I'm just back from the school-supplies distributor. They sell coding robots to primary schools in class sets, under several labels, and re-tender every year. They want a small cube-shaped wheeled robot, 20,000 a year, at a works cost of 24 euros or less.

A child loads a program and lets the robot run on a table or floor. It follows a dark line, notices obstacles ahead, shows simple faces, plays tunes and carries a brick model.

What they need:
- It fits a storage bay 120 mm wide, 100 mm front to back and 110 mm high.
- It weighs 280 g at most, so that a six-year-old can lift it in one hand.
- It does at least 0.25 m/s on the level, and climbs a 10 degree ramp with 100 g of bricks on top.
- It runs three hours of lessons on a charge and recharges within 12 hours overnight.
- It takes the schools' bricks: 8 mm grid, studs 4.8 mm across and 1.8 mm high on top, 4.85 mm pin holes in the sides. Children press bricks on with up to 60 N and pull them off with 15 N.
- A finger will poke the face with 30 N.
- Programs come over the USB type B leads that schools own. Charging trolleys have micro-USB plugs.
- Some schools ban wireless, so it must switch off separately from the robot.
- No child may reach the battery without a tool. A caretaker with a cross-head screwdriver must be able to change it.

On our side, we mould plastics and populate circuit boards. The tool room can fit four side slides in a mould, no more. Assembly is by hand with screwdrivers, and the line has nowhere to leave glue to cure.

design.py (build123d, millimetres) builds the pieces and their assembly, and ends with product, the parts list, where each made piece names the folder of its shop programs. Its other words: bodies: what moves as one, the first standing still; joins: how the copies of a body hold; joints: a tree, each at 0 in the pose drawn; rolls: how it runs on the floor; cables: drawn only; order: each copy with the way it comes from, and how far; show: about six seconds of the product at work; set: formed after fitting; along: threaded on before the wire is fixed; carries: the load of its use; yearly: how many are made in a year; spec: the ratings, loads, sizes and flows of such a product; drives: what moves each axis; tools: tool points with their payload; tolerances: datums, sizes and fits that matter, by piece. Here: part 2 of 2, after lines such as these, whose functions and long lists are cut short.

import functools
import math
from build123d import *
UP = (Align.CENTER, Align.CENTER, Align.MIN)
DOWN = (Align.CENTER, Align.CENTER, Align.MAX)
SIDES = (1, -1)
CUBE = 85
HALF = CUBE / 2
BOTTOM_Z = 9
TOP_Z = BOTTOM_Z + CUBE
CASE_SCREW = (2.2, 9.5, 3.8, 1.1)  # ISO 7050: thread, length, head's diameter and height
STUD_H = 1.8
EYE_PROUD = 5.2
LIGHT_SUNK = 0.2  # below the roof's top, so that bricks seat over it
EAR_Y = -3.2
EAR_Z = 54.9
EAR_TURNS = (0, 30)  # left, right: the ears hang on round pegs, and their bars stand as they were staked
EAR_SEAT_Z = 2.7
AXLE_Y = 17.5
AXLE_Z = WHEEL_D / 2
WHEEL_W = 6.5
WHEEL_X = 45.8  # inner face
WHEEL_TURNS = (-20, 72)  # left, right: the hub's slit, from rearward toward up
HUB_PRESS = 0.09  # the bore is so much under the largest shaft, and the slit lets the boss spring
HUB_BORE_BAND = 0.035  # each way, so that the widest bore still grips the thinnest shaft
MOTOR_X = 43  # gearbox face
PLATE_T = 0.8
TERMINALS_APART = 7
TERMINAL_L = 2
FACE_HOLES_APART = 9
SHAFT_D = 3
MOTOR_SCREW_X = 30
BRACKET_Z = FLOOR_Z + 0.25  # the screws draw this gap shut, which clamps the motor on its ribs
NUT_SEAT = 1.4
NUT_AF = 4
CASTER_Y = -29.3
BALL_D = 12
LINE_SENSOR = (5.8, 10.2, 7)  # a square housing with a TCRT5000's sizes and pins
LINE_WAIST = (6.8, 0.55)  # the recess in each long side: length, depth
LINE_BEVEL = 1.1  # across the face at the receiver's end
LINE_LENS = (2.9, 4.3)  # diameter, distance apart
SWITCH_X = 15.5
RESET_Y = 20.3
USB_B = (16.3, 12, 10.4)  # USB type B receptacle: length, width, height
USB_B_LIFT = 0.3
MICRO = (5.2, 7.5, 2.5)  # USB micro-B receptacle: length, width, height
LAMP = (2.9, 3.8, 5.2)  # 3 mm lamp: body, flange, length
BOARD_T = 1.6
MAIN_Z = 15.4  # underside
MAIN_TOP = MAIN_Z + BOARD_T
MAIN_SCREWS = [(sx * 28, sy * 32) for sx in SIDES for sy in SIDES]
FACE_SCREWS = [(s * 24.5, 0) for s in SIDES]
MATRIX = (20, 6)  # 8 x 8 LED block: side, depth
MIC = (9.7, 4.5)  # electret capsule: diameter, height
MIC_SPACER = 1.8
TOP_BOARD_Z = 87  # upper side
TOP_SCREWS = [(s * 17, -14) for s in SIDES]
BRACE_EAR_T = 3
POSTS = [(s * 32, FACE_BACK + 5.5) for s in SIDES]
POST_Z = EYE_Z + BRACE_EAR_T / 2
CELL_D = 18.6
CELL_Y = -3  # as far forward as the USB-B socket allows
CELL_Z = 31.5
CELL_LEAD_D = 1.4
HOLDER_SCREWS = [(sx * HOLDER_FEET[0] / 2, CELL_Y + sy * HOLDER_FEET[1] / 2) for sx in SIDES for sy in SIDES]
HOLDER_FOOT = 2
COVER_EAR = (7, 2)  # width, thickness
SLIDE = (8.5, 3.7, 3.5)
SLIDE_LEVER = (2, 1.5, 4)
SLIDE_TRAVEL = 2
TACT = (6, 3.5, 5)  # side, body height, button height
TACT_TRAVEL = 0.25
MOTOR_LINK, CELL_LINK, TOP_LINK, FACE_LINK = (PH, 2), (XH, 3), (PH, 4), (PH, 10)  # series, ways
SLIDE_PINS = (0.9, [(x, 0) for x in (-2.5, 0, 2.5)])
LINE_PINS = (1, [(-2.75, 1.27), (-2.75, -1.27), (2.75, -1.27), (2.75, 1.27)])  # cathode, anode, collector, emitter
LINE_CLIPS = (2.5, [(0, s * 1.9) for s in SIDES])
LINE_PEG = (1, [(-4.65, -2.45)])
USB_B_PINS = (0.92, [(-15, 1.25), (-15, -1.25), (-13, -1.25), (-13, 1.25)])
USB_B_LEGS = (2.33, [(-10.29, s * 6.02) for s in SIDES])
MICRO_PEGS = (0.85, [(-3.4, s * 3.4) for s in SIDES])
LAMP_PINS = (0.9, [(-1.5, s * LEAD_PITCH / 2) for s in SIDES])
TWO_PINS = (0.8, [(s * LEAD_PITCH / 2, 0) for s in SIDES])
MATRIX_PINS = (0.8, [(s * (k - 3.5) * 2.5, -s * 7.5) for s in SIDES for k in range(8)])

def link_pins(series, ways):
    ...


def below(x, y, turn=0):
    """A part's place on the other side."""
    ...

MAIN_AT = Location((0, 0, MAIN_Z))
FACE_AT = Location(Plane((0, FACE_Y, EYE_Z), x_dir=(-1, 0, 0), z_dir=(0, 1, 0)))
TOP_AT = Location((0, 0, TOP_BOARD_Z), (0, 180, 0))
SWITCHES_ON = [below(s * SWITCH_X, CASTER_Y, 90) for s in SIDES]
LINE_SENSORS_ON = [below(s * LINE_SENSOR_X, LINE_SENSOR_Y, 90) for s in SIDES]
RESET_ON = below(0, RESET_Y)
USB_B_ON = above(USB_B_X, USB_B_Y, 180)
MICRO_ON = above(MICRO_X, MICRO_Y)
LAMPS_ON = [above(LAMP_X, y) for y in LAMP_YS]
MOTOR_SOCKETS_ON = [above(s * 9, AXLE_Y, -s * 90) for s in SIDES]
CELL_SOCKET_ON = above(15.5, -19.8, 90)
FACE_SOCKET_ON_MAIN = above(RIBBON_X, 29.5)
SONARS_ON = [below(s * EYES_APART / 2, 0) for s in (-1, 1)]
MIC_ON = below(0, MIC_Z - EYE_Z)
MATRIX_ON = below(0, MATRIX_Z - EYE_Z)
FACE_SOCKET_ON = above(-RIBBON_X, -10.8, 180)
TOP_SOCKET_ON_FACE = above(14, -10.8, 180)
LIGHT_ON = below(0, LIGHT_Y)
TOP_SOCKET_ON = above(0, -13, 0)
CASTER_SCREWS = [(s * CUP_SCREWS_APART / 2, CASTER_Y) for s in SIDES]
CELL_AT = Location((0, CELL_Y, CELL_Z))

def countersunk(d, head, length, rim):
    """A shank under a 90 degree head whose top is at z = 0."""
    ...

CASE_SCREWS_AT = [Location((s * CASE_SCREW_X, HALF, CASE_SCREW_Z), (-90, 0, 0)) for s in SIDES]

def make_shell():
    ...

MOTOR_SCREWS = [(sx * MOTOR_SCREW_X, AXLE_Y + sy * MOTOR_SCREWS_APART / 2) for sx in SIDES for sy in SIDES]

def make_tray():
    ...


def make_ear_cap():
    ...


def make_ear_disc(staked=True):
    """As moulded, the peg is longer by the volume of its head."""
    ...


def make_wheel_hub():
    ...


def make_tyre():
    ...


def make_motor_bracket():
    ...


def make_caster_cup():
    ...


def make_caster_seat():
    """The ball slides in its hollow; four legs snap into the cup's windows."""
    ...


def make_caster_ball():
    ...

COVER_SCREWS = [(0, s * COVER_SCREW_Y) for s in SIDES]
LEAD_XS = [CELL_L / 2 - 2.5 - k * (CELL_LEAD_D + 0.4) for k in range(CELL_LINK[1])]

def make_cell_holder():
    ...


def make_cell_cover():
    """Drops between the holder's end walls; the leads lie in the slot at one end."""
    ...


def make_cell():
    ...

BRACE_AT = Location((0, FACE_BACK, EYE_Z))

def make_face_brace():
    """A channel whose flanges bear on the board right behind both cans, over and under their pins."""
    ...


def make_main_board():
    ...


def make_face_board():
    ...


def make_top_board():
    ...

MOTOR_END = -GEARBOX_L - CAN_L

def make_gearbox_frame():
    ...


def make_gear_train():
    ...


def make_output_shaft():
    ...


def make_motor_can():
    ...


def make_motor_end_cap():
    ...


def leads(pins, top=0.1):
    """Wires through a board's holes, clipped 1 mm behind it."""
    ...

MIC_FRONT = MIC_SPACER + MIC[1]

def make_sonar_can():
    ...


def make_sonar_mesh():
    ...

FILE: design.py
def make_microphone():
    with BuildPart() as mic:
        with Locations((0, 0, MIC_FRONT)):
            Cylinder(MIC[0] / 2, MIC[1], align=DOWN)
        fillet(mic.edges().sort_by(Axis.Z)[-1], 0.25)
        Cylinder(MIC[0] / 2 - 1, MIC_SPACER, align=UP)
        add(leads(TWO_PINS))
    return mic.part


def make_microphone_cloth():
    with BuildPart() as cloth:
        with Locations((0, 0, MIC_FRONT)):
            Cylinder(MIC[0] / 2 - 0.4, 0.2, align=UP)
    return cloth.part


def make_led_matrix():
    side, depth = MATRIX
    with BuildPart() as matrix:
        Box(side, side, depth, align=UP)
        with Locations((0, 0, depth)):
            with GridLocations(side / 8, side / 8, 8, 8):
                Cylinder(0.95, 0.1, align=DOWN, mode=Mode.SUBTRACT)
        add(leads(MATRIX_PINS))
    return matrix.part


def lamp_body():
    body, flange, length = LAMP
    with BuildPart() as lamp:
        Cylinder(body / 2, length, align=UP)
        fillet(lamp.edges().sort_by(Axis.Z)[-1], body / 2 - 0.05)
        Cylinder(flange / 2, 1, align=UP)
    return lamp.part


def make_light_sensor():
    lift = TOP_Z - LIGHT_SUNK - LAMP[2] - TOP_BOARD_Z
    with BuildPart() as sensor:
        with Locations((0, 0, lift)):
            add(lamp_body())
        Cylinder(LAMP[1] / 2 + 0.2, lift, align=UP)  # spacer
        add(leads(TWO_PINS))
    return sensor.part


def make_charge_lamp():
    """Lies on the board and shines along x, its leads bent down."""
    axis = LAMP[1] / 2
    with BuildPart() as lamp:
        with Locations(Location((0, 0, axis), (0, 90, 0))):
            add(lamp_body())
        with Locations(*[(x / 2, y, axis) for x, y in LAMP_PINS[1]]):
            Box(2.1, 0.5, 0.5)
        add(leads(LAMP_PINS, axis))
    return lamp.part


def make_line_sensor():
    """Emitter toward -x, receiver toward +x; two clips and a peg square it in the board."""
    width, length, height = LINE_SENSOR
    lens, apart = LINE_LENS
    waist, recess = LINE_WAIST
    with BuildPart() as sensor:
        Box(length, width, height, align=UP)
        chamfer(sensor.edges().group_by(Axis.Z)[-1].sort_by(Axis.X)[-1], LINE_BEVEL)
        with Locations((0, 0, height)):
            with GridLocations(0, width, 1, 2):
                Box(waist, 2 * recess, height - 1, align=DOWN, mode=Mode.SUBTRACT)
        # each lens lies in a well of its own, so that no light passes straight across
        with Locations((0, 0, height - 2.2)):
            with GridLocations(apart, 0, 2, 1):
                Cylinder(lens / 2 + 0.1, 2.2, align=UP, mode=Mode.SUBTRACT)
                Cylinder(lens / 2, 0.7, align=UP)
                with Locations((0, 0, 0.7)):
                    Sphere(lens / 2 - 0.05)
        with Locations(*[(x, math.copysign(width / 2 - 0.5, y)) for x, y in LINE_CLIPS[1]]):
            Box(1.2, 0.8, BOARD_T + 1.5, align=DOWN)
        with Locations(*LINE_PEG[1]):
            Cylinder(LINE_PEG[0] / 2 - 0.1, 1, align=DOWN)
        add(leads(LINE_PINS))
    return sensor.part


def usb_b_mouth(play=0):
    """USB type B: 8.45 x 7.78, two corners cut."""
    with BuildSketch() as mouth:
        Rectangle(8.45 + play, 7.78 + play)
        chamfer(mouth.vertices().group_by(Axis.Y)[-1], 1.5)
    return mouth.sketch


USB_B_FACE = Plane.YZ.shift_origin((0, 0, USB_B_LIFT + USB_B[2] / 2))


def make_usb_b_shell():
    """The mouth lies at x = 0 and faces +x."""
    length, width, height = USB_B
    with BuildPart() as shell:
        with BuildSketch(USB_B_FACE):
            RectangleRounded(width, height, 0.5)
        extrude(amount=-length)
        with BuildSketch(USB_B_FACE.offset(-0.3)):
            Rectangle(width - 0.6, height - 0.6)
        extrude(amount=0.6 - length, mode=Mode.SUBTRACT)
        with BuildSketch(USB_B_FACE):
            add(usb_b_mouth(0.6))
        extrude(amount=-0.3, mode=Mode.SUBTRACT)
        with Locations(*[(x, 0, 0) for x in (-4, -12)]):
            Box(1.5, width - 2, USB_B_LIFT, align=UP)  # feet
        with Locations(*[(x, math.copysign(width / 2 - 0.15, y), 1.5) for x, y in USB_B_LEGS[1]]):
            Box(1.8, 0.3, 1.5 + BOARD_T + 1, align=DOWN)
        add(leads(USB_B_PINS, USB_B_LIFT + 0.1))
    return shell.part


def make_usb_b_insert():
    length, width, height = USB_B
    with BuildPart() as insert:
        with BuildSketch(USB_B_FACE.offset(-0.3)):
            Rectangle(width - 0.6, height - 0.6)
        extrude(amount=0.6 - length)
        with BuildSketch(USB_B_FACE):
            add(usb_b_mouth())
            Rectangle(width - 1.6, 3.6)  # room for the side springs
        extrude(amount=-8.9, mode=Mode.SUBTRACT)
        with BuildSketch(USB_B_FACE.offset(-0.8)):
            RectangleRounded(5.6, 3.18, 0.3)  # contact tongue
        extrude(amount=-8.1)
    return insert.part


def make_micro_usb_socket():
    """USB micro-B: mouth 6.9 x 1.85, at x = 0, facing +x."""
    length, width, height = MICRO
    face = Plane.YZ.shift_origin((0, 0, height / 2))
    with BuildPart() as socket:
        with BuildSketch(face) as outside:
            Rectangle(width, height)
            chamfer(outside.vertices().group_by(Axis.Y)[0], 0.9)
        extrude(amount=-length)
        with BuildSketch(face) as mouth:
            Rectangle(6.9, 1.85)
            chamfer(mouth.vertices().group_by(Axis.Y)[0], 0.75)
        extrude(amount=-3.5, mode=Mode.SUBTRACT)
        with Locations((-2.1, 0, height / 2 + 0.3)):
            Box(2.8, 5, 0.6)  # contact tongue
        add(leads(MICRO_PEGS, 0.9))
    return socket.part


def make_slide_switch():
    length, width, height = SLIDE
    with BuildPart() as body:
        Box(length, width, height, align=UP)
        with Locations((0, 0, height)):
            Box(SLIDE_LEVER[0] + SLIDE_TRAVEL, SLIDE_LEVER[1] + 0.2, 1, align=DOWN, mode=Mode.SUBTRACT)
        add(leads(SLIDE_PINS))
    return body.part


def make_slide_lever():
    """At off; slid toward pin 1, which lies to the rear, it switches on."""
    with BuildPart() as lever:
        with Locations((SLIDE_TRAVEL / 2, 0, SLIDE[2] - 0.95)):
            Box(SLIDE_LEVER[0], SLIDE_LEVER[1], SLIDE_LEVER[2] + 0.95, align=UP)
    return lever.part


def make_reset_switch():
    side, height, _ = TACT
    with BuildPart() as body:
        Box(side, side, height, align=UP)
        with GridLocations(0, 4.5, 1, 2):
            Box(9, 0.7, 0.3, align=UP)  # terminals
        with Locations((0, 0, height)):
            Cylinder(1.85, 0.8 + TACT_TRAVEL, align=DOWN, mode=Mode.SUBTRACT)
    return body.part


def make_reset_button():
    with BuildPart() as button:
        with Locations((0, 0, TACT[1] - 0.8)):
            Cylinder(1.75, TACT[2] - TACT[1] + 0.8, align=UP)
        chamfer(button.edges().sort_by(Axis.Z)[-1], 0.15)
    return button.part


def jst_socket(series, ways):
    """Top-entry header, with a slot for the plug's key."""
    row, width, height = (ways - 1) * series["pitch"], series["width"], series["height"]
    with BuildPart() as socket:
        with Locations((0, -0.55, 0)):
            Box(row + series["ends"], width, height, align=UP)
            with Locations((0, 0, 1.5)):
                Box(row + series["ends"] - 1, width - 1, height, align=UP, mode=Mode.SUBTRACT)
            with Locations((0, width / 2 - 0.2, 2.5)):
                Box(row - 0.8, 1, height, align=UP, mode=Mode.SUBTRACT)
        add(leads(link_pins(series, ways), 5))
    return socket.part


def jst_plug(series, ways):
    """Crimp housing, as mated."""
    row, width, height = (ways - 1) * series["pitch"], series["width"], series["mated"]
    hole, pins = link_pins(series, ways)
    with BuildPart() as plug:
        with Locations((0, -0.55, height)):
            Box(row + series["ends"] - 1.1, width - 1.1, height - 1.5, align=DOWN)
            chamfer(plug.edges().group_by(Axis.Z)[0], 0.3)
            Box(row + series["ends"] - 0.1, width - 0.1, 1, align=DOWN)
        with Locations((0, width / 2 - 0.9, 3)):
            Box(row - 1, 0.5, height - 3.5, align=UP)  # key
        with Locations(*pins):
            Cylinder(hole / 2 - 0.17, 5.2, align=UP, mode=Mode.SUBTRACT)  # the contacts grip the pins
    return plug.part


def make_motor_socket():
    return jst_socket(*MOTOR_LINK)


def make_motor_plug():
    return jst_plug(*MOTOR_LINK)


def make_cell_socket():
    return jst_socket(*CELL_LINK)


def make_cell_plug():
    return jst_plug(*CELL_LINK)


def make_top_socket():
    return jst_socket(*TOP_LINK)


def make_top_plug():
    return jst_plug(*TOP_LINK)


def make_face_socket():
    return jst_socket(*FACE_LINK)


def make_face_plug():
    return jst_plug(*FACE_LINK)


# ---------------------------------------------------------------- fasteners


def cross_recess(head):
    with BuildSketch() as cross:
        Rectangle(0.55 * head, 0.5)
        Rectangle(0.5, 0.55 * head)
    return cross.sketch


def pan_screw(d, length, head, height, point):
    """Cross-recess pan head; the head bears on z = 0."""
    with BuildPart() as screw:
        Cylinder(head / 2, height, align=UP)
        fillet(screw.edges().sort_by(Axis.Z)[-1], 0.55 * height)
        Cylinder(d / 2, length - point, align=DOWN)
        with Locations((0, 0, point - length)):
            Cone(max(d / 2 - point, 0.2), d / 2, point, align=DOWN)
        with BuildSketch(Plane.XY.offset(height)):
            add(cross_recess(head))
        extrude(amount=-0.6 * height, mode=Mode.SUBTRACT)
    return screw.part


def make_motor_screw():
    return pan_screw(2, 6, 4, 1.6, 0.24)


def make_board_screw():
    return pan_screw(2.2, 6, 4.2, 1.83, 1.76)


def make_long_screw():
    return pan_screw(2.2, 8, 4.2, 1.83, 1.76)


def make_brace_screw():
    return pan_screw(2.9, 9.5, 5.5, 2.41, 2.32)


def make_case_screw():
    """Countersunk; the top of the head lies on z = 0."""
    d, length, head, height = CASE_SCREW
    point = 1.6
    with BuildPart() as screw:
        add(countersunk(d, head, length - point, height - (head - d) / 2))
        with Locations((0, 0, point - length)):
            Cone(0.2, d / 2, point, align=DOWN)
        with BuildSketch():
            add(cross_recess(head))
        extrude(amount=-height, mode=Mode.SUBTRACT)
    return screw.part


def make_motor_nut():
    with BuildPart() as nut:
        with BuildSketch():
            RegularPolygon(NUT_AF / 2, 6, major_radius=False)
            Circle(1, mode=Mode.SUBTRACT)
        extrude(amount=1.6)
    return nut.part


# ---------------------------------------------------------------- places


def outward(side, x, y, z, turn=0):
    """On the left (1) or right (-1) side: z points outward, and x lies turn degrees from rearward toward up."""
    return Location(Plane((side * x, y, z), x_dir=(0, math.cos(math.radians(turn)), math.sin(math.radians(turn))), z_dir=(side, 0, 0)))


MOTORS_AT = [outward(s, MOTOR_X, AXLE_Y, AXLE_Z, 90 - s * 90) for s in SIDES]
SHAFTS_AT = [outward(s, MOTOR_X, AXLE_Y, AXLE_Z, turn) for s, turn in zip(SIDES, WHEEL_TURNS)]
WHEELS_AT = [outward(s, WHEEL_X, AXLE_Y, AXLE_Z, turn) for s, turn in zip(SIDES, WHEEL_TURNS)]
EARS_AT = [outward(s, HALF, EAR_Y, EAR_Z, 90 - s * 90 - turn) for s, turn in zip(SIDES, EAR_TURNS)]
BRACKETS_AT = [Location((s * MOTOR_SCREW_X, AXLE_Y, BRACKET_Z), (0, 0, 90 - s * 90)) for s in SIDES]
FACE_PLUGS_AT = [MAIN_AT * FACE_SOCKET_ON_MAIN, FACE_AT * FACE_SOCKET_ON]
TOP_PLUGS_AT = [FACE_AT * TOP_SOCKET_ON_FACE, TOP_AT * TOP_SOCKET_ON]

if __name__ == "__main__":
    ear_cap, ear_disc, hub, tyre, bracket = make_ear_cap(), make_ear_disc(), make_wheel_hub(), make_tyre(), make_motor_bracket()
    frame, gears, shaft, can, end_cap = make_gearbox_frame(), make_gear_train(), make_output_shaft(), make_motor_can(), make_motor_end_cap()
    sonar, mesh, lamp, line_sensor, switch, lever = make_sonar_can(), make_sonar_mesh(), make_charge_lamp(), make_line_sensor(), make_slide_switch(), make_slide_lever()
    motor_socket, motor_plug, face_socket, face_plug, top_socket, top_plug = make_motor_socket(), make_motor_plug(), make_face_socket(), make_face_plug(), make_top_socket(), make_top_plug()
    motor_screw, nut, board_screw, long_screw = make_motor_screw(), make_motor_nut(), make_board_screw(), make_long_screw()
    brace_screw, case_screw = make_brace_screw(), make_case_screw()
    assembly = Compound(children=[
        Location((0, 0, 0)) * make_tray(),  # Tray-1
        Location((0, 0, 0)) * make_shell(),  # Shell-1
        *[place * ear_cap for place in EARS_AT],  # Ear cap
        *[place * Location((0, 0, EAR_SEAT_Z)) * ear_disc for place in EARS_AT],  # Ear disc
        *[place * hub for place in WHEELS_AT],  # Wheel hub
        *[place * tyre for place in WHEELS_AT],  # Tyre
        *[place * frame for place in MOTORS_AT],  # Gearbox frame
        *[place * gears for place in MOTORS_AT],  # Gear train
        *[place * can for place in MOTORS_AT],  # Motor can
        *[place * end_cap for place in MOTORS_AT],  # Motor end cap
        *[place * shaft for place in SHAFTS_AT],  # Output shaft
        *[place * bracket for place in BRACKETS_AT],  # Motor bracket
        *[Location((x, y, BRACKET_Z + NUT_SEAT)) * nut for x, y in MOTOR_SCREWS],  # Motor nut
        *[Location((x, y, BOTTOM_Z), (180, 0, 0)) * motor_screw for x, y in MOTOR_SCREWS],  # Motor screw
        Location((0, CASTER_Y, 0)) * make_caster_cup(),  # Caster cup-1
        Location((0, CASTER_Y, 0)) * make_caster_seat(),  # Caster seat-1
        Location((0, CASTER_Y, BALL_D / 2)) * make_caster_ball(),  # Caster ball-1
        MAIN_AT * make_main_board(),  # Main board-1
        *[MAIN_AT * place * switch for place in SWITCHES_ON],  # Slide switch
        *[MAIN_AT * place * lever for place in SWITCHES_ON],  # Slide lever
        *[MAIN_AT * place * line_sensor for place in LINE_SENSORS_ON],  # Line sensor
        MAIN_AT * RESET_ON * make_reset_switch(),  # Reset switch-1
        MAIN_AT * RESET_ON * make_reset_button(),  # Reset button-1
        MAIN_AT * USB_B_ON * make_usb_b_shell(),  # USB B shell-1
        MAIN_AT * USB_B_ON * make_usb_b_insert(),  # USB B insert-1
        MAIN_AT * MICRO_ON * make_micro_usb_socket(),  # Micro USB socket-1
        *[MAIN_AT * place * lamp for place in LAMPS_ON],  # Charge lamp
        *[MAIN_AT * place * motor_socket for place in MOTOR_SOCKETS_ON],  # Motor socket
        *[MAIN_AT * place * motor_plug for place in MOTOR_SOCKETS_ON],  # Motor plug
        MAIN_AT * CELL_SOCKET_ON * make_cell_socket(),  # Cell socket-1
        MAIN_AT * CELL_SOCKET_ON * make_cell_plug(),  # Cell plug-1
        *[place * face_socket for place in FACE_PLUGS_AT],  # Face socket
        *[place * face_plug for place in FACE_PLUGS_AT],  # Face plug
        *[place * top_socket for place in TOP_PLUGS_AT],  # Top socket
        *[place * top_plug for place in TOP_PLUGS_AT],  # Top plug
        CELL_AT * make_cell_holder(),  # Cell holder-1
        CELL_AT * make_cell_cover(),  # Cell cover-1
        CELL_AT * make_cell(),  # Cell-1
        BRACE_AT * make_face_brace(),  # Face brace-1
        FACE_AT * make_face_board(),  # Face board-1
        *[FACE_AT * place * sonar for place in SONARS_ON],  # Sonar can
        *[FACE_AT * place * mesh for place in SONARS_ON],  # Sonar mesh
        FACE_AT * MIC_ON * make_microphone(),  # Microphone-1
        FACE_AT * MIC_ON * make_microphone_cloth(),  # Microphone cloth-1
        FACE_AT * MATRIX_ON * make_led_matrix(),  # LED matrix-1
        TOP_AT * make_top_board(),  # Top board-1
        TOP_AT * LIGHT_ON * make_light_sensor(),  # Light sensor-1
        *[Location((x, y, MAIN_TOP)) * board_screw for x, y in MAIN_SCREWS],  # Board screw
        *[Location((x, y, TOP_BOARD_Z - BOARD_T), (180, 0, 0)) * board_screw for x, y in TOP_SCREWS],  # Board screw
        *[Location((x, y, MAIN_TOP + HOLDER_FOOT)) * long_screw for x, y in HOLDER_SCREWS],  # Long screw
        *[Location((x, y, MAIN_TOP)) * long_screw for x, y in CASTER_SCREWS],  # Long screw
        *[CELL_AT * Location((x, y, COVER_EAR[1])) * long_screw for x, y in COVER_SCREWS],  # Long screw
        *[FACE_AT * below(x, y) * long_screw for x, y in FACE_SCREWS],  # Long screw
        *[Location((x, y, POST_Z - BRACE_EAR_T), (180, 0, 0)) * brace_screw for x, y in POSTS],  # Brace screw
        *[place * case_screw for place in CASE_SCREWS_AT],  # Case screw
    ])

# ---------------------------------------------------------------- the product

YELLOW, WHITE, IVORY = "#fcc80a plastic", "#eef0f0 plastic", "#f1efe2 plastic"
GEARMOTOR = "N20 gear motor 6 V, 200 rpm, 58 mNm and 0.36 A at stall, D shaft 3 x 9.3"
SONAR = "ultrasonic transducer 16 mm, 40 kHz, on a spacer"
SLIDE_SWITCH = "slide switch SS12D00-G4, SPDT, 0.5 A"
TACT_SWITCH = "tactile switch 6 x 6 x 5, surface mount, 1.6 N"
USB_B_SOCKET = "USB type B socket, right angle, through-hole"
ELECTRET = "electret microphone 9745 with pins and spacer, -40 dB"


def copies(name, *numbers):
    return [f"{name}-{n}" for n in numbers]


def bought(name, material, finish, grams):
    return {"bought": name, "material": material, "finish": finish, "grams": grams}


def wire(finish, *way, d=1):
    return {"d": d, "finish": finish, "through": [["chassis", list(point), list(heading)] for point, heading in way]}


def plug_wires(place, series, ways):
    """Where each wire leaves a mated plug."""
    return [(place * Location((x, y, series["mated"]))).position for x, y in link_pins(series, ways)[1]]


def motor_leads():
    out = []
    for side, place in zip(SIDES, MOTOR_SOCKETS_ON):
        for colour, end in zip(("red", "black"), plug_wires(MAIN_AT * place, *MOTOR_LINK)):
            y = AXLE_Y + math.copysign(TERMINALS_APART / 2, end.Y - AXLE_Y)
            terminal = Vector(side * (MOTOR_X + MOTOR_END - TERMINAL_L + 0.7), y, AXLE_Z + 0.7)
            crown = Vector((terminal.X + end.X) / 2, (y + end.Y) / 2, end.Z + 4.8)
            out.append(wire(f"{colour} plastic", (terminal, (0, 0, 1)), (terminal + Vector(0, 0, 7.5), (0, 0, 1)), (crown, (-side, (end.Y - y) / 8, 0)), (end, (0, 0, -1))))
    return out


def cell_leads():
    """22 AWG, out of the cover's slot."""
    out = []
    for k, (colour, x, end) in enumerate(zip(("red", "black", "yellow"), LEAD_XS, plug_wires(MAIN_AT * CELL_SOCKET_ON, *CELL_LINK))):
        start = Vector(x, CELL_Y, CELL_Z + CELL_D / 2)
        crown = Vector((x + end.X) / 2, (CELL_Y + end.Y) / 2, start.Z + 14 - 2 * k)
        out.append(wire(f"{colour} plastic", (start, (0, 0, 1)), (start + Vector(0, 0, 3), (0, 0, 1)), (crown, (end.X - x, end.Y - CELL_Y, 0)), (Vector(end.X, end.Y, start.Z), (0, 0, -1)), (end, (0, 0, -1)),
                        d=CELL_LEAD_D))
    return out


def face_ribbon():
    """The one cable between head and chassis: ten bonded wires, 170 long, so that the head is held 100 up or laid aside while it is plugged.
    It bends in one plane only, between the tray's posts, and is creased to fold forward over the cell's cover as the shell comes down."""
    colours = ("red", "black", "blue", "green", "purple", "white", "orange", "yellow", "brown", "black")
    bends = [((29.5, 66), (0, 1)), ((17, 81), (-1, 0)), ((3, 79), (-1, -0.3)), ((-6, 72), (0, -1)), ((2, 66), (1, 0)), ((13, 66), (1, 0)), ((20, 59), (0, -1)), ((13, 52), (-1, 0))]
    lower, upper = (plug_wires(place, *FACE_LINK) for place in FACE_PLUGS_AT)
    return [wire(f"{colour} plastic", (a, (0, 0, 1)), *[((a.X, y, z), (0, *heading)) for (y, z), heading in bends], (b, (0, -1, 0))) for colour, a, b in zip(colours, lower, upper)]


def top_harness():
    """Stays in the head: from the face board, round the brace, to the top board."""
    lower, upper = (plug_wires(place, *TOP_LINK) for place in TOP_PLUGS_AT)
    return [wire(f"{colour} plastic", (a, (0, 1, 0)), (Vector(a.X, a.Y + 6, a.Z), (0, 1, 0)), (Vector(a.X, b.Y, a.Z + 6), (0, 0, 1)), (b, (0, 0, 1)))
            for colour, a, b in zip(("red", "black", "yellow", "purple"), lower, upper)]

def motor_unit(n):
    return [f"{name}-{n}" for name in ("Gearbox frame", "Gear train", "Motor can", "Motor end cap", "Output shaft")]


def put(names, way, travel):
    return {"put": names, "from": list(way), "travel": travel}


def drive_to(distance, seconds):
    turn = round(math.degrees(distance / AXLE_Z))
    return {"move": {"roll": distance, "left wheel": turn, "right wheel": turn}, "seconds": seconds}


ABOVE, BELOW, FRONT, REAR = (0, 0, 1), (0, 0, -1), (0, -1, 0), (0, 1, 0)
MAIN_UPPER = ["Micro USB socket-1", "Cell socket-1", "Face socket-1", *copies("Charge lamp", 1, 2), *copies("Motor socket", 1, 2)]
PLUGS = [("Motor", 1), ("Motor", 2), ("Cell", 1), ("Face", 1), ("Top", 1), ("Face", 2), ("Top", 2)]

product = {
    "name": "Cube coding robot",
    "yearly": 20000,
    "pieces": {
        "Tray": {"folder": "tray", "material": "ABS", "finish": WHITE},
        "Shell": {"folder": "shell", "material": "ABS", "finish": YELLOW},
        "Ear cap": {"folder": "ear_cap", "material": "ABS", "finish": WHITE},
        "Ear disc": {"folder": "ear_disc", "material": "ABS", "finish": YELLOW, "set": True},
        "Wheel hub": {"folder": "wheel_hub", "material": "ABS", "finish": WHITE},
        "Tyre": {"folder": "tyre", "material": "rubber NR", "finish": "black rubber"},
        "Motor bracket": {"folder": "motor_bracket", "material": "ABS", "finish": WHITE},
        "Caster cup": {"folder": "caster_cup", "material": "acetal (POM)", "finish": IVORY},
        "Caster seat": {"folder": "caster_seat", "material": "acetal (POM)", "finish": IVORY},
        "Cell holder": {"folder": "cell_holder", "material": "ABS", "finish": "black plastic"},
        "Cell cover": {"folder": "cell_cover", "material": "ABS", "finish": "black plastic"},
        "Face brace": {"folder": "face_brace", "material": "ABS", "finish": YELLOW},
        "Main board": {"folder": "main_board", "material": "FR4", "finish": "black"},
        "Face board": {"folder": "face_board", "material": "FR4", "finish": "black"},
        "Top board": {"folder": "top_board", "material": "FR4", "finish": "black"},
        "Caster ball": bought("ground nylon ball 12 mm", "PA6", "#cfd2c6 plastic", 1),
        "Gearbox frame": {**bought(GEARMOTOR, "brass", "brass", 2.4),
                          "threads": [{"male": False, "d": 1.6, "pitch": 0.35, "from": [s * FACE_HOLES_APART / 2, 0, 0], "to": [s * FACE_HOLES_APART / 2, 0, -PLATE_T]} for s in SIDES]},
        "Gear train": bought(GEARMOTOR, "steel", "steel", 0.6),
        "Motor can": bought(GEARMOTOR, "steel", "zinc steel", 5.2),
        "Motor end cap": bought(GEARMOTOR, "PA6", "black plastic", 0.3),
        "Output shaft": bought(GEARMOTOR, "steel", "steel", 1.5),
        "Cell": bought("18650 lithium-ion cell 3.7 V 2200 mAh, with 4 A protection board, thermistor and three leads", "steel", "#2b2d33 plastic", 46),
        "Slide switch": bought(SLIDE_SWITCH, "zinc steel", "blackened steel", 0.24),
        "Slide lever": bought(SLIDE_SWITCH, "pom", "black plastic", 0.04),
        "Reset switch": bought(TACT_SWITCH, "PA6", "black plastic", 0.25),
        "Reset button": bought(TACT_SWITCH, "pom", "black plastic", 0.03),
        "Line sensor": bought("reflective optical sensor, TCRT5000 type in a square housing", "PC", "black plastic", 0.4),
        "USB B shell": bought(USB_B_SOCKET, "brass", "nickel", 2),
        "USB B insert": bought(USB_B_SOCKET, "PBT-GF30", "white plastic", 1.5),
        "Micro USB socket": bought("USB micro-B socket, surface mount with pegs", "stainless steel 304", "nickel", 0.25),
        "Charge lamp": bought("red LED 3 mm, 2 V 5 mA, leads bent square", "epoxy", "#b8323c plastic", 0.12),
        "Sonar can": bought(SONAR, "aluminium", "aluminium", 1.8),
        "Sonar mesh": bought(SONAR, "PA6", "black plastic", 0.3),
        "Microphone": bought(ELECTRET, "aluminium", "aluminium", 0.7),
        "Microphone cloth": bought(ELECTRET, "polyester cloth", "black", 0.001),
        "LED matrix": bought("8 x 8 LED matrix 788AS, common cathode, 20 x 20, 2 V 20 mA a row", "epoxy", "black plastic", 3),
        "Light sensor": bought("ambient light phototransistor 3 mm, on a spacer", "epoxy", "#c8883a plastic", 0.15),
        "Motor socket": bought("JST B2B-PH-K header, 2 A", "PA6", "white plastic", 0.15),
        "Motor plug": bought("JST PHR-2 plug with contacts, 2 A", "PA6", "white plastic", 0.1),
        "Cell socket": bought("JST B3B-XH-A header, 3 A", "PA6", "white plastic", 0.35),
        "Cell plug": bought("JST XHP-3 plug with contacts, 3 A", "PA6", "white plastic", 0.3),
        "Top socket": bought("JST B4B-PH-K header, 2 A", "PA6", "white plastic", 0.25),
        "Top plug": bought("JST PHR-4 plug with contacts, 2 A", "PA6", "white plastic", 0.2),
        "Face socket": bought("JST B10B-PH-K header, 2 A", "PA6", "white plastic", 0.55),
        "Face plug": bought("JST PHR-10 plug with contacts, 2 A", "PA6", "white plastic", 0.5),
        "Motor screw": {"bought": "ISO7045 M2x6"},  # bought with a nylon locking patch on the thread
        "Motor nut": {"bought": "ISO4032 M2"},
        "Board screw": {"bought": "TAPPING 2.2x6"},
        "Long screw": {"bought": "TAPPING 2.2x8"},
        "Brace screw": {"bought": "TAPPING 2.9x9.5"},
        "Case screw": {**bought("countersunk tapping screw ISO 7050 ST2.2 x 9.5, cross recess", "steel", "zinc steel", 0.25),
                       "threads": [{"male": True, "d": CASE_SCREW[0], "pitch": -0.8, "from": [0, 0, -CASE_SCREW[3]], "to": [0, 0, -CASE_SCREW[1]]}]},
    },
    "bodies": {
        "chassis": ["Tray-1"],
        "left wheel": ["Output shaft-1", "Wheel hub-1", "Tyre-1"],
        "right wheel": ["Output shaft-2", "Wheel hub-2", "Tyre-2"],
        "ball": ["Caster ball-1"],
        "power lever": ["Slide lever-1"],
        "radio lever": ["Slide lever-2"],
        "reset button": ["Reset button-1"],
    },
    "joins": [
        ["Shell-1", "Tray-1", "snap"],
        ["Caster seat-1", "Caster cup-1", "snap"],
        ["Microphone cloth-1", "Microphone-1", "glue"],
        *[[f"Ear disc-{n}", held, "stake"] for n in (1, 2) for held in (f"Ear cap-{n}", "Shell-1")],
        *[[f"Motor nut-{n}", f"Motor bracket-{(n + 1) // 2}", "press"] for n in (1, 2, 3, 4)],
        *[[f"Wheel hub-{n}", f"Output shaft-{n}", "press"] for n in (1, 2)],  # the flat carries the torque; the slit boss grips as a spring
        *[[f"Tyre-{n}", f"Wheel hub-{n}", "press"] for n in (1, 2)],  # stretched over the rim and its ridge
        *[[part, "Main board-1", "solder"] for part in (*MAIN_UPPER, "USB B shell-1", "Reset switch-1", *copies("Slide switch", 1, 2), *copies("Line sensor", 1, 2))],
        *[[part, "Face board-1", "solder"] for part in (*copies("Sonar can", 1, 2), "Microphone-1", "LED matrix-1", "Face socket-2", "Top socket-1")],
        *[[part, "Top board-1", "solder"] for part in ("Light sensor-1", "Top socket-2")],
        *[[f"{name} plug-{n}", f"{name} socket-{n}", "press"] for name, n in PLUGS],  # plugged: spring contacts and a friction lock hold them, and a hand pulls them
    ],
    "joints": [
        *[{"name": name, "type": "hinge", "on": "chassis", "moves": name, "at": [s * MOTOR_X, AXLE_Y, AXLE_Z], "axis": [1, 0, 0]} for name, s in zip(("left wheel", "right wheel"), SIDES)],
        {"name": "caster", "type": "ball", "on": "chassis", "moves": "ball", "at": [0, CASTER_Y, BALL_D / 2], "axis": [1, 0, 0]},
        *[{"name": f"{name} switch", "type": "slide", "on": "chassis", "moves": f"{name} lever", "at": [s * SWITCH_X, CASTER_Y, MAIN_Z - SLIDE[2]], "axis": [0, 1, 0], "range": [0, SLIDE_TRAVEL]}
          for name, s in zip(("power", "radio"), SIDES)],
        {"name": "reset", "type": "slide", "on": "chassis", "moves": "reset button", "at": [0, RESET_Y, MAIN_Z - TACT[2]], "axis": [0, 0, 1], "range": [0, TACT_TRAVEL]},
    ],
    # On 5 V, less the bridge's drop, the gearmotor gives 165 rpm free (0.29 m/s) and 0.047 N m at stall, of which it bears a quarter for long.
    # With 100 g of bricks, climbing 10 degrees and gaining 1 m/s2, each wheel asks 0.01 N m.
    # So laden it would rear at 3 m/s2 on the level, and at 0.8 on the ramp with the bricks over the rearmost studs.
    # The controller takes 1 s over a start or stop and 2 s over a full reversal, which is 0.3 m/s2.
    "drives": [{"joint": name, "by": [f"Gearbox frame-{n}", f"Output shaft-{n}"], "rated": 0.012, "peak": 0.047, "speed": 990} for name, n in (("left wheel", 1), ("right wheel", 2))],
    "rolls": {"along": [0, -1, 0], "wheels": [["left wheel", "Tyre-1"], ["right wheel", "Tyre-2"], ["caster.turn", "Caster ball-1"]]},
    "tools": [{"on": "Shell-1", "at": [0, 0, TOP_Z + STUD_H], "payload_kg": 0.1}],
    "carries": [{"on": ["Shell-1"], "newtons": 60}],  # a hand that presses bricks on
    # Rails
    #   Cell    3.0 to 4.2 V, 3 A: the protected 18650, by its three-wire lead (plus, minus, thermistor), a 3 A plug and a 3 A resettable fuse.
    #           With all lamps lit and both motors stalled it gives 2.2 A at 3.0 V; the controller reads the cell, and stops the drives at 3.3 V
    #   5 V     0.5 A with all lamps lit: MT3608 step-up from the cell, or from either USB socket if one is plugged; logic, sensors and lamps
    #   Motors  5 V, 0.6 A with both stalled, and 1.2 A for an instant if both are thrown into reverse: a second MT3608 from the cell, with 69 uF
    #   3.3 V   0.2 A: XC6206, behind the radio switch; the radio only
    #   USB     5 V, 1 A on the micro socket, which also feeds the TP4056 (0.28 A into the cell); 0.5 A on the B socket, for loading programs, with a TVS array on its data lines
    # Loads and inputs
    #   Left and right motor   a bridge each of two AO3401A and two AO3400A (4 A), on two PWM pins of the ATmega328P, by a two-wire lead and a 2 A plug
    #   Sonar, microphone, LED matrix   their chips on the face board, by the ten-wire ribbon; the amplifiers have a filtered rail
    #   Light sensor, colour LEDs   the top board, by the four-wire harness from the face board
    #   Line sensors, infrared receiver, buzzer, reset button   soldered to the main board, on the ATmega328P's pins
    # There is no brake, encoder, fan or stop button: the power switch cuts the drives, and in reset the bridges short the motors.
    "cables": [*motor_leads(), *cell_leads(), *face_ribbon(), *top_harness()],
    "order": [
        {"put": ["Tray-1"]},
        *[step for n, s in zip((1, 2), SIDES) for step in (
            # the wheel goes on at the bench, with the gearbox backed up, so that no push reaches the bracket
            {"group": f"wheel {n}", "steps": [{"put": [f"Wheel hub-{n}"]}, put([f"Tyre-{n}"], (s, 0, 0), 10)]},
            {"group": f"drive {n}", "steps": [{"put": motor_unit(n)}, put([f"@wheel {n}"], (s, 0, 0), 15)]},
            put([f"@drive {n}"], (s, 0, 0), 30),
            {"group": f"bracket {n}", "steps": [{"put": [f"Motor bracket-{n}"]}, put(copies("Motor nut", 2 * n - 1, 2 * n), ABOVE, 12)]},
            put([f"@bracket {n}"], ABOVE, 35))],
        put(copies("Motor screw", 1, 2, 3, 4), BELOW, 10),
        {"group": "caster", "steps": [{"put": ["Caster cup-1"]}, put(["Caster ball-1"], ABOVE, 18), put(["Caster seat-1"], ABOVE, 10)]},
        {"group": "main board", "steps": [
            {"put": ["Main board-1"]},
            put(["Reset switch-1", "Reset button-1"], BELOW, 8),
            put(MAIN_UPPER, ABOVE, 8),
            put(["USB B shell-1", "USB B insert-1"], ABOVE, 8),
            *[put([f"Slide switch-{n}", f"Slide lever-{n}"], BELOW, 8) for n in (1, 2)],
            put(copies("Line sensor", 1, 2), BELOW, 8),
            put(["@caster"], BELOW, 15),
            put(copies("Long screw", 5, 6), ABOVE, 12)]},
        put(["@main board"], ABOVE, 45),
        put(copies("Board screw", 1, 2, 3, 4), ABOVE, 30),
        put(["Cell holder-1"], ABOVE, 30),
        put(copies("Long screw", 1, 2, 3, 4), ABOVE, 35),
        put(["Cell-1"], ABOVE, 25),
        put(["Cell cover-1"], ABOVE, 15),
        put(copies("Long screw", 7, 8), ABOVE, 20),
        put([*copies("Motor plug", 1, 2), "Cell plug-1"], ABOVE, 25),
        *[{"group": f"ear {n}", "steps": [{"put": [f"Ear cap-{n}"]}, put([f"Ear disc-{n}"], (s, 0, 0), 8)]} for n, s in zip((1, 2), SIDES)],
        {"group": "face board", "steps": [
            {"put": ["Face board-1"]},
            *[put([f"Sonar can-{n}", f"Sonar mesh-{n}"], FRONT, 8) for n in (1, 2)],
            put(["Microphone-1", "Microphone cloth-1"], FRONT, 8),
            put(["LED matrix-1"], FRONT, 8),
            put(["Face socket-2", "Top socket-1"], REAR, 8),
            put(["Face brace-1"], REAR, 8),
            put(copies("Long screw", 9, 10), FRONT, 15),
            put(["Face plug-2"], REAR, 10)]},
        {"group": "top board", "steps": [{"put": ["Top board-1"]}, put(["Light sensor-1"], ABOVE, 8), put(["Top socket-2"], BELOW, 8), put(["Top plug-2"], BELOW, 10)]},
        # each harness has one end free until both its boards are fixed
        {"group": "head", "steps": [
            {"put": ["Shell-1"]},
            *[put([f"@ear {n}"], (s, 0, 0), 12) for n, s in zip((1, 2), SIDES)],
            {"put": ["@face board"], "path": [[0, 10, 0], [0, 0, -70]]},
            put(copies("Brace screw", 1, 2), BELOW, 50),
            {"put": ["@top board"], "path": [[0, 0, -3.6], [0, 12, 0], [0, 0, -68]]},
            put(copies("Board screw", 5, 6), BELOW, 70),
            {"put": ["Top plug-1"], "path": [[0, 8, 0], [0, 0, -35]]}]},
        put(["Face plug-1"], ABOVE, 25),
        put(["@head"], ABOVE, 35),
        put(copies("Case screw", 1, 2), REAR, 12),
    ],
    "show": [
        {"move": {"power switch": SLIDE_TRAVEL, "radio switch": SLIDE_TRAVEL}, "seconds": 0.5},
        {"light": True, "seconds": 0.5},
        drive_to(180, 1.6),
        drive_to(100, 0.9),
        drive_to(220, 1.1),
        drive_to(0, 1.8),
    ],
    "tolerances": {"Wheel hub": {"features": [{"at": [0, (SHAFT_D - HUB_PRESS) / 2, WHEEL_W / 2], "size": [-HUB_BORE_BAND, HUB_BORE_BAND]}]}},
    "spec": {"size": [2 * (WHEEL_X + WHEEL_W), CUBE + EYE_PROUD, TOP_Z + STUD_H], "grams": 230, "volts": 3.7, "run_hours": 3,
             "loads": [{"on": "Shell-1", "newtons": 15, "way": [0, 0, 1], "at": [0, 0, TOP_Z]}, {"on": "Sonar can-1", "newtons": 30, "way": [0, 1, 0]}]},  # bricks pulled off; a finger on an eye
}
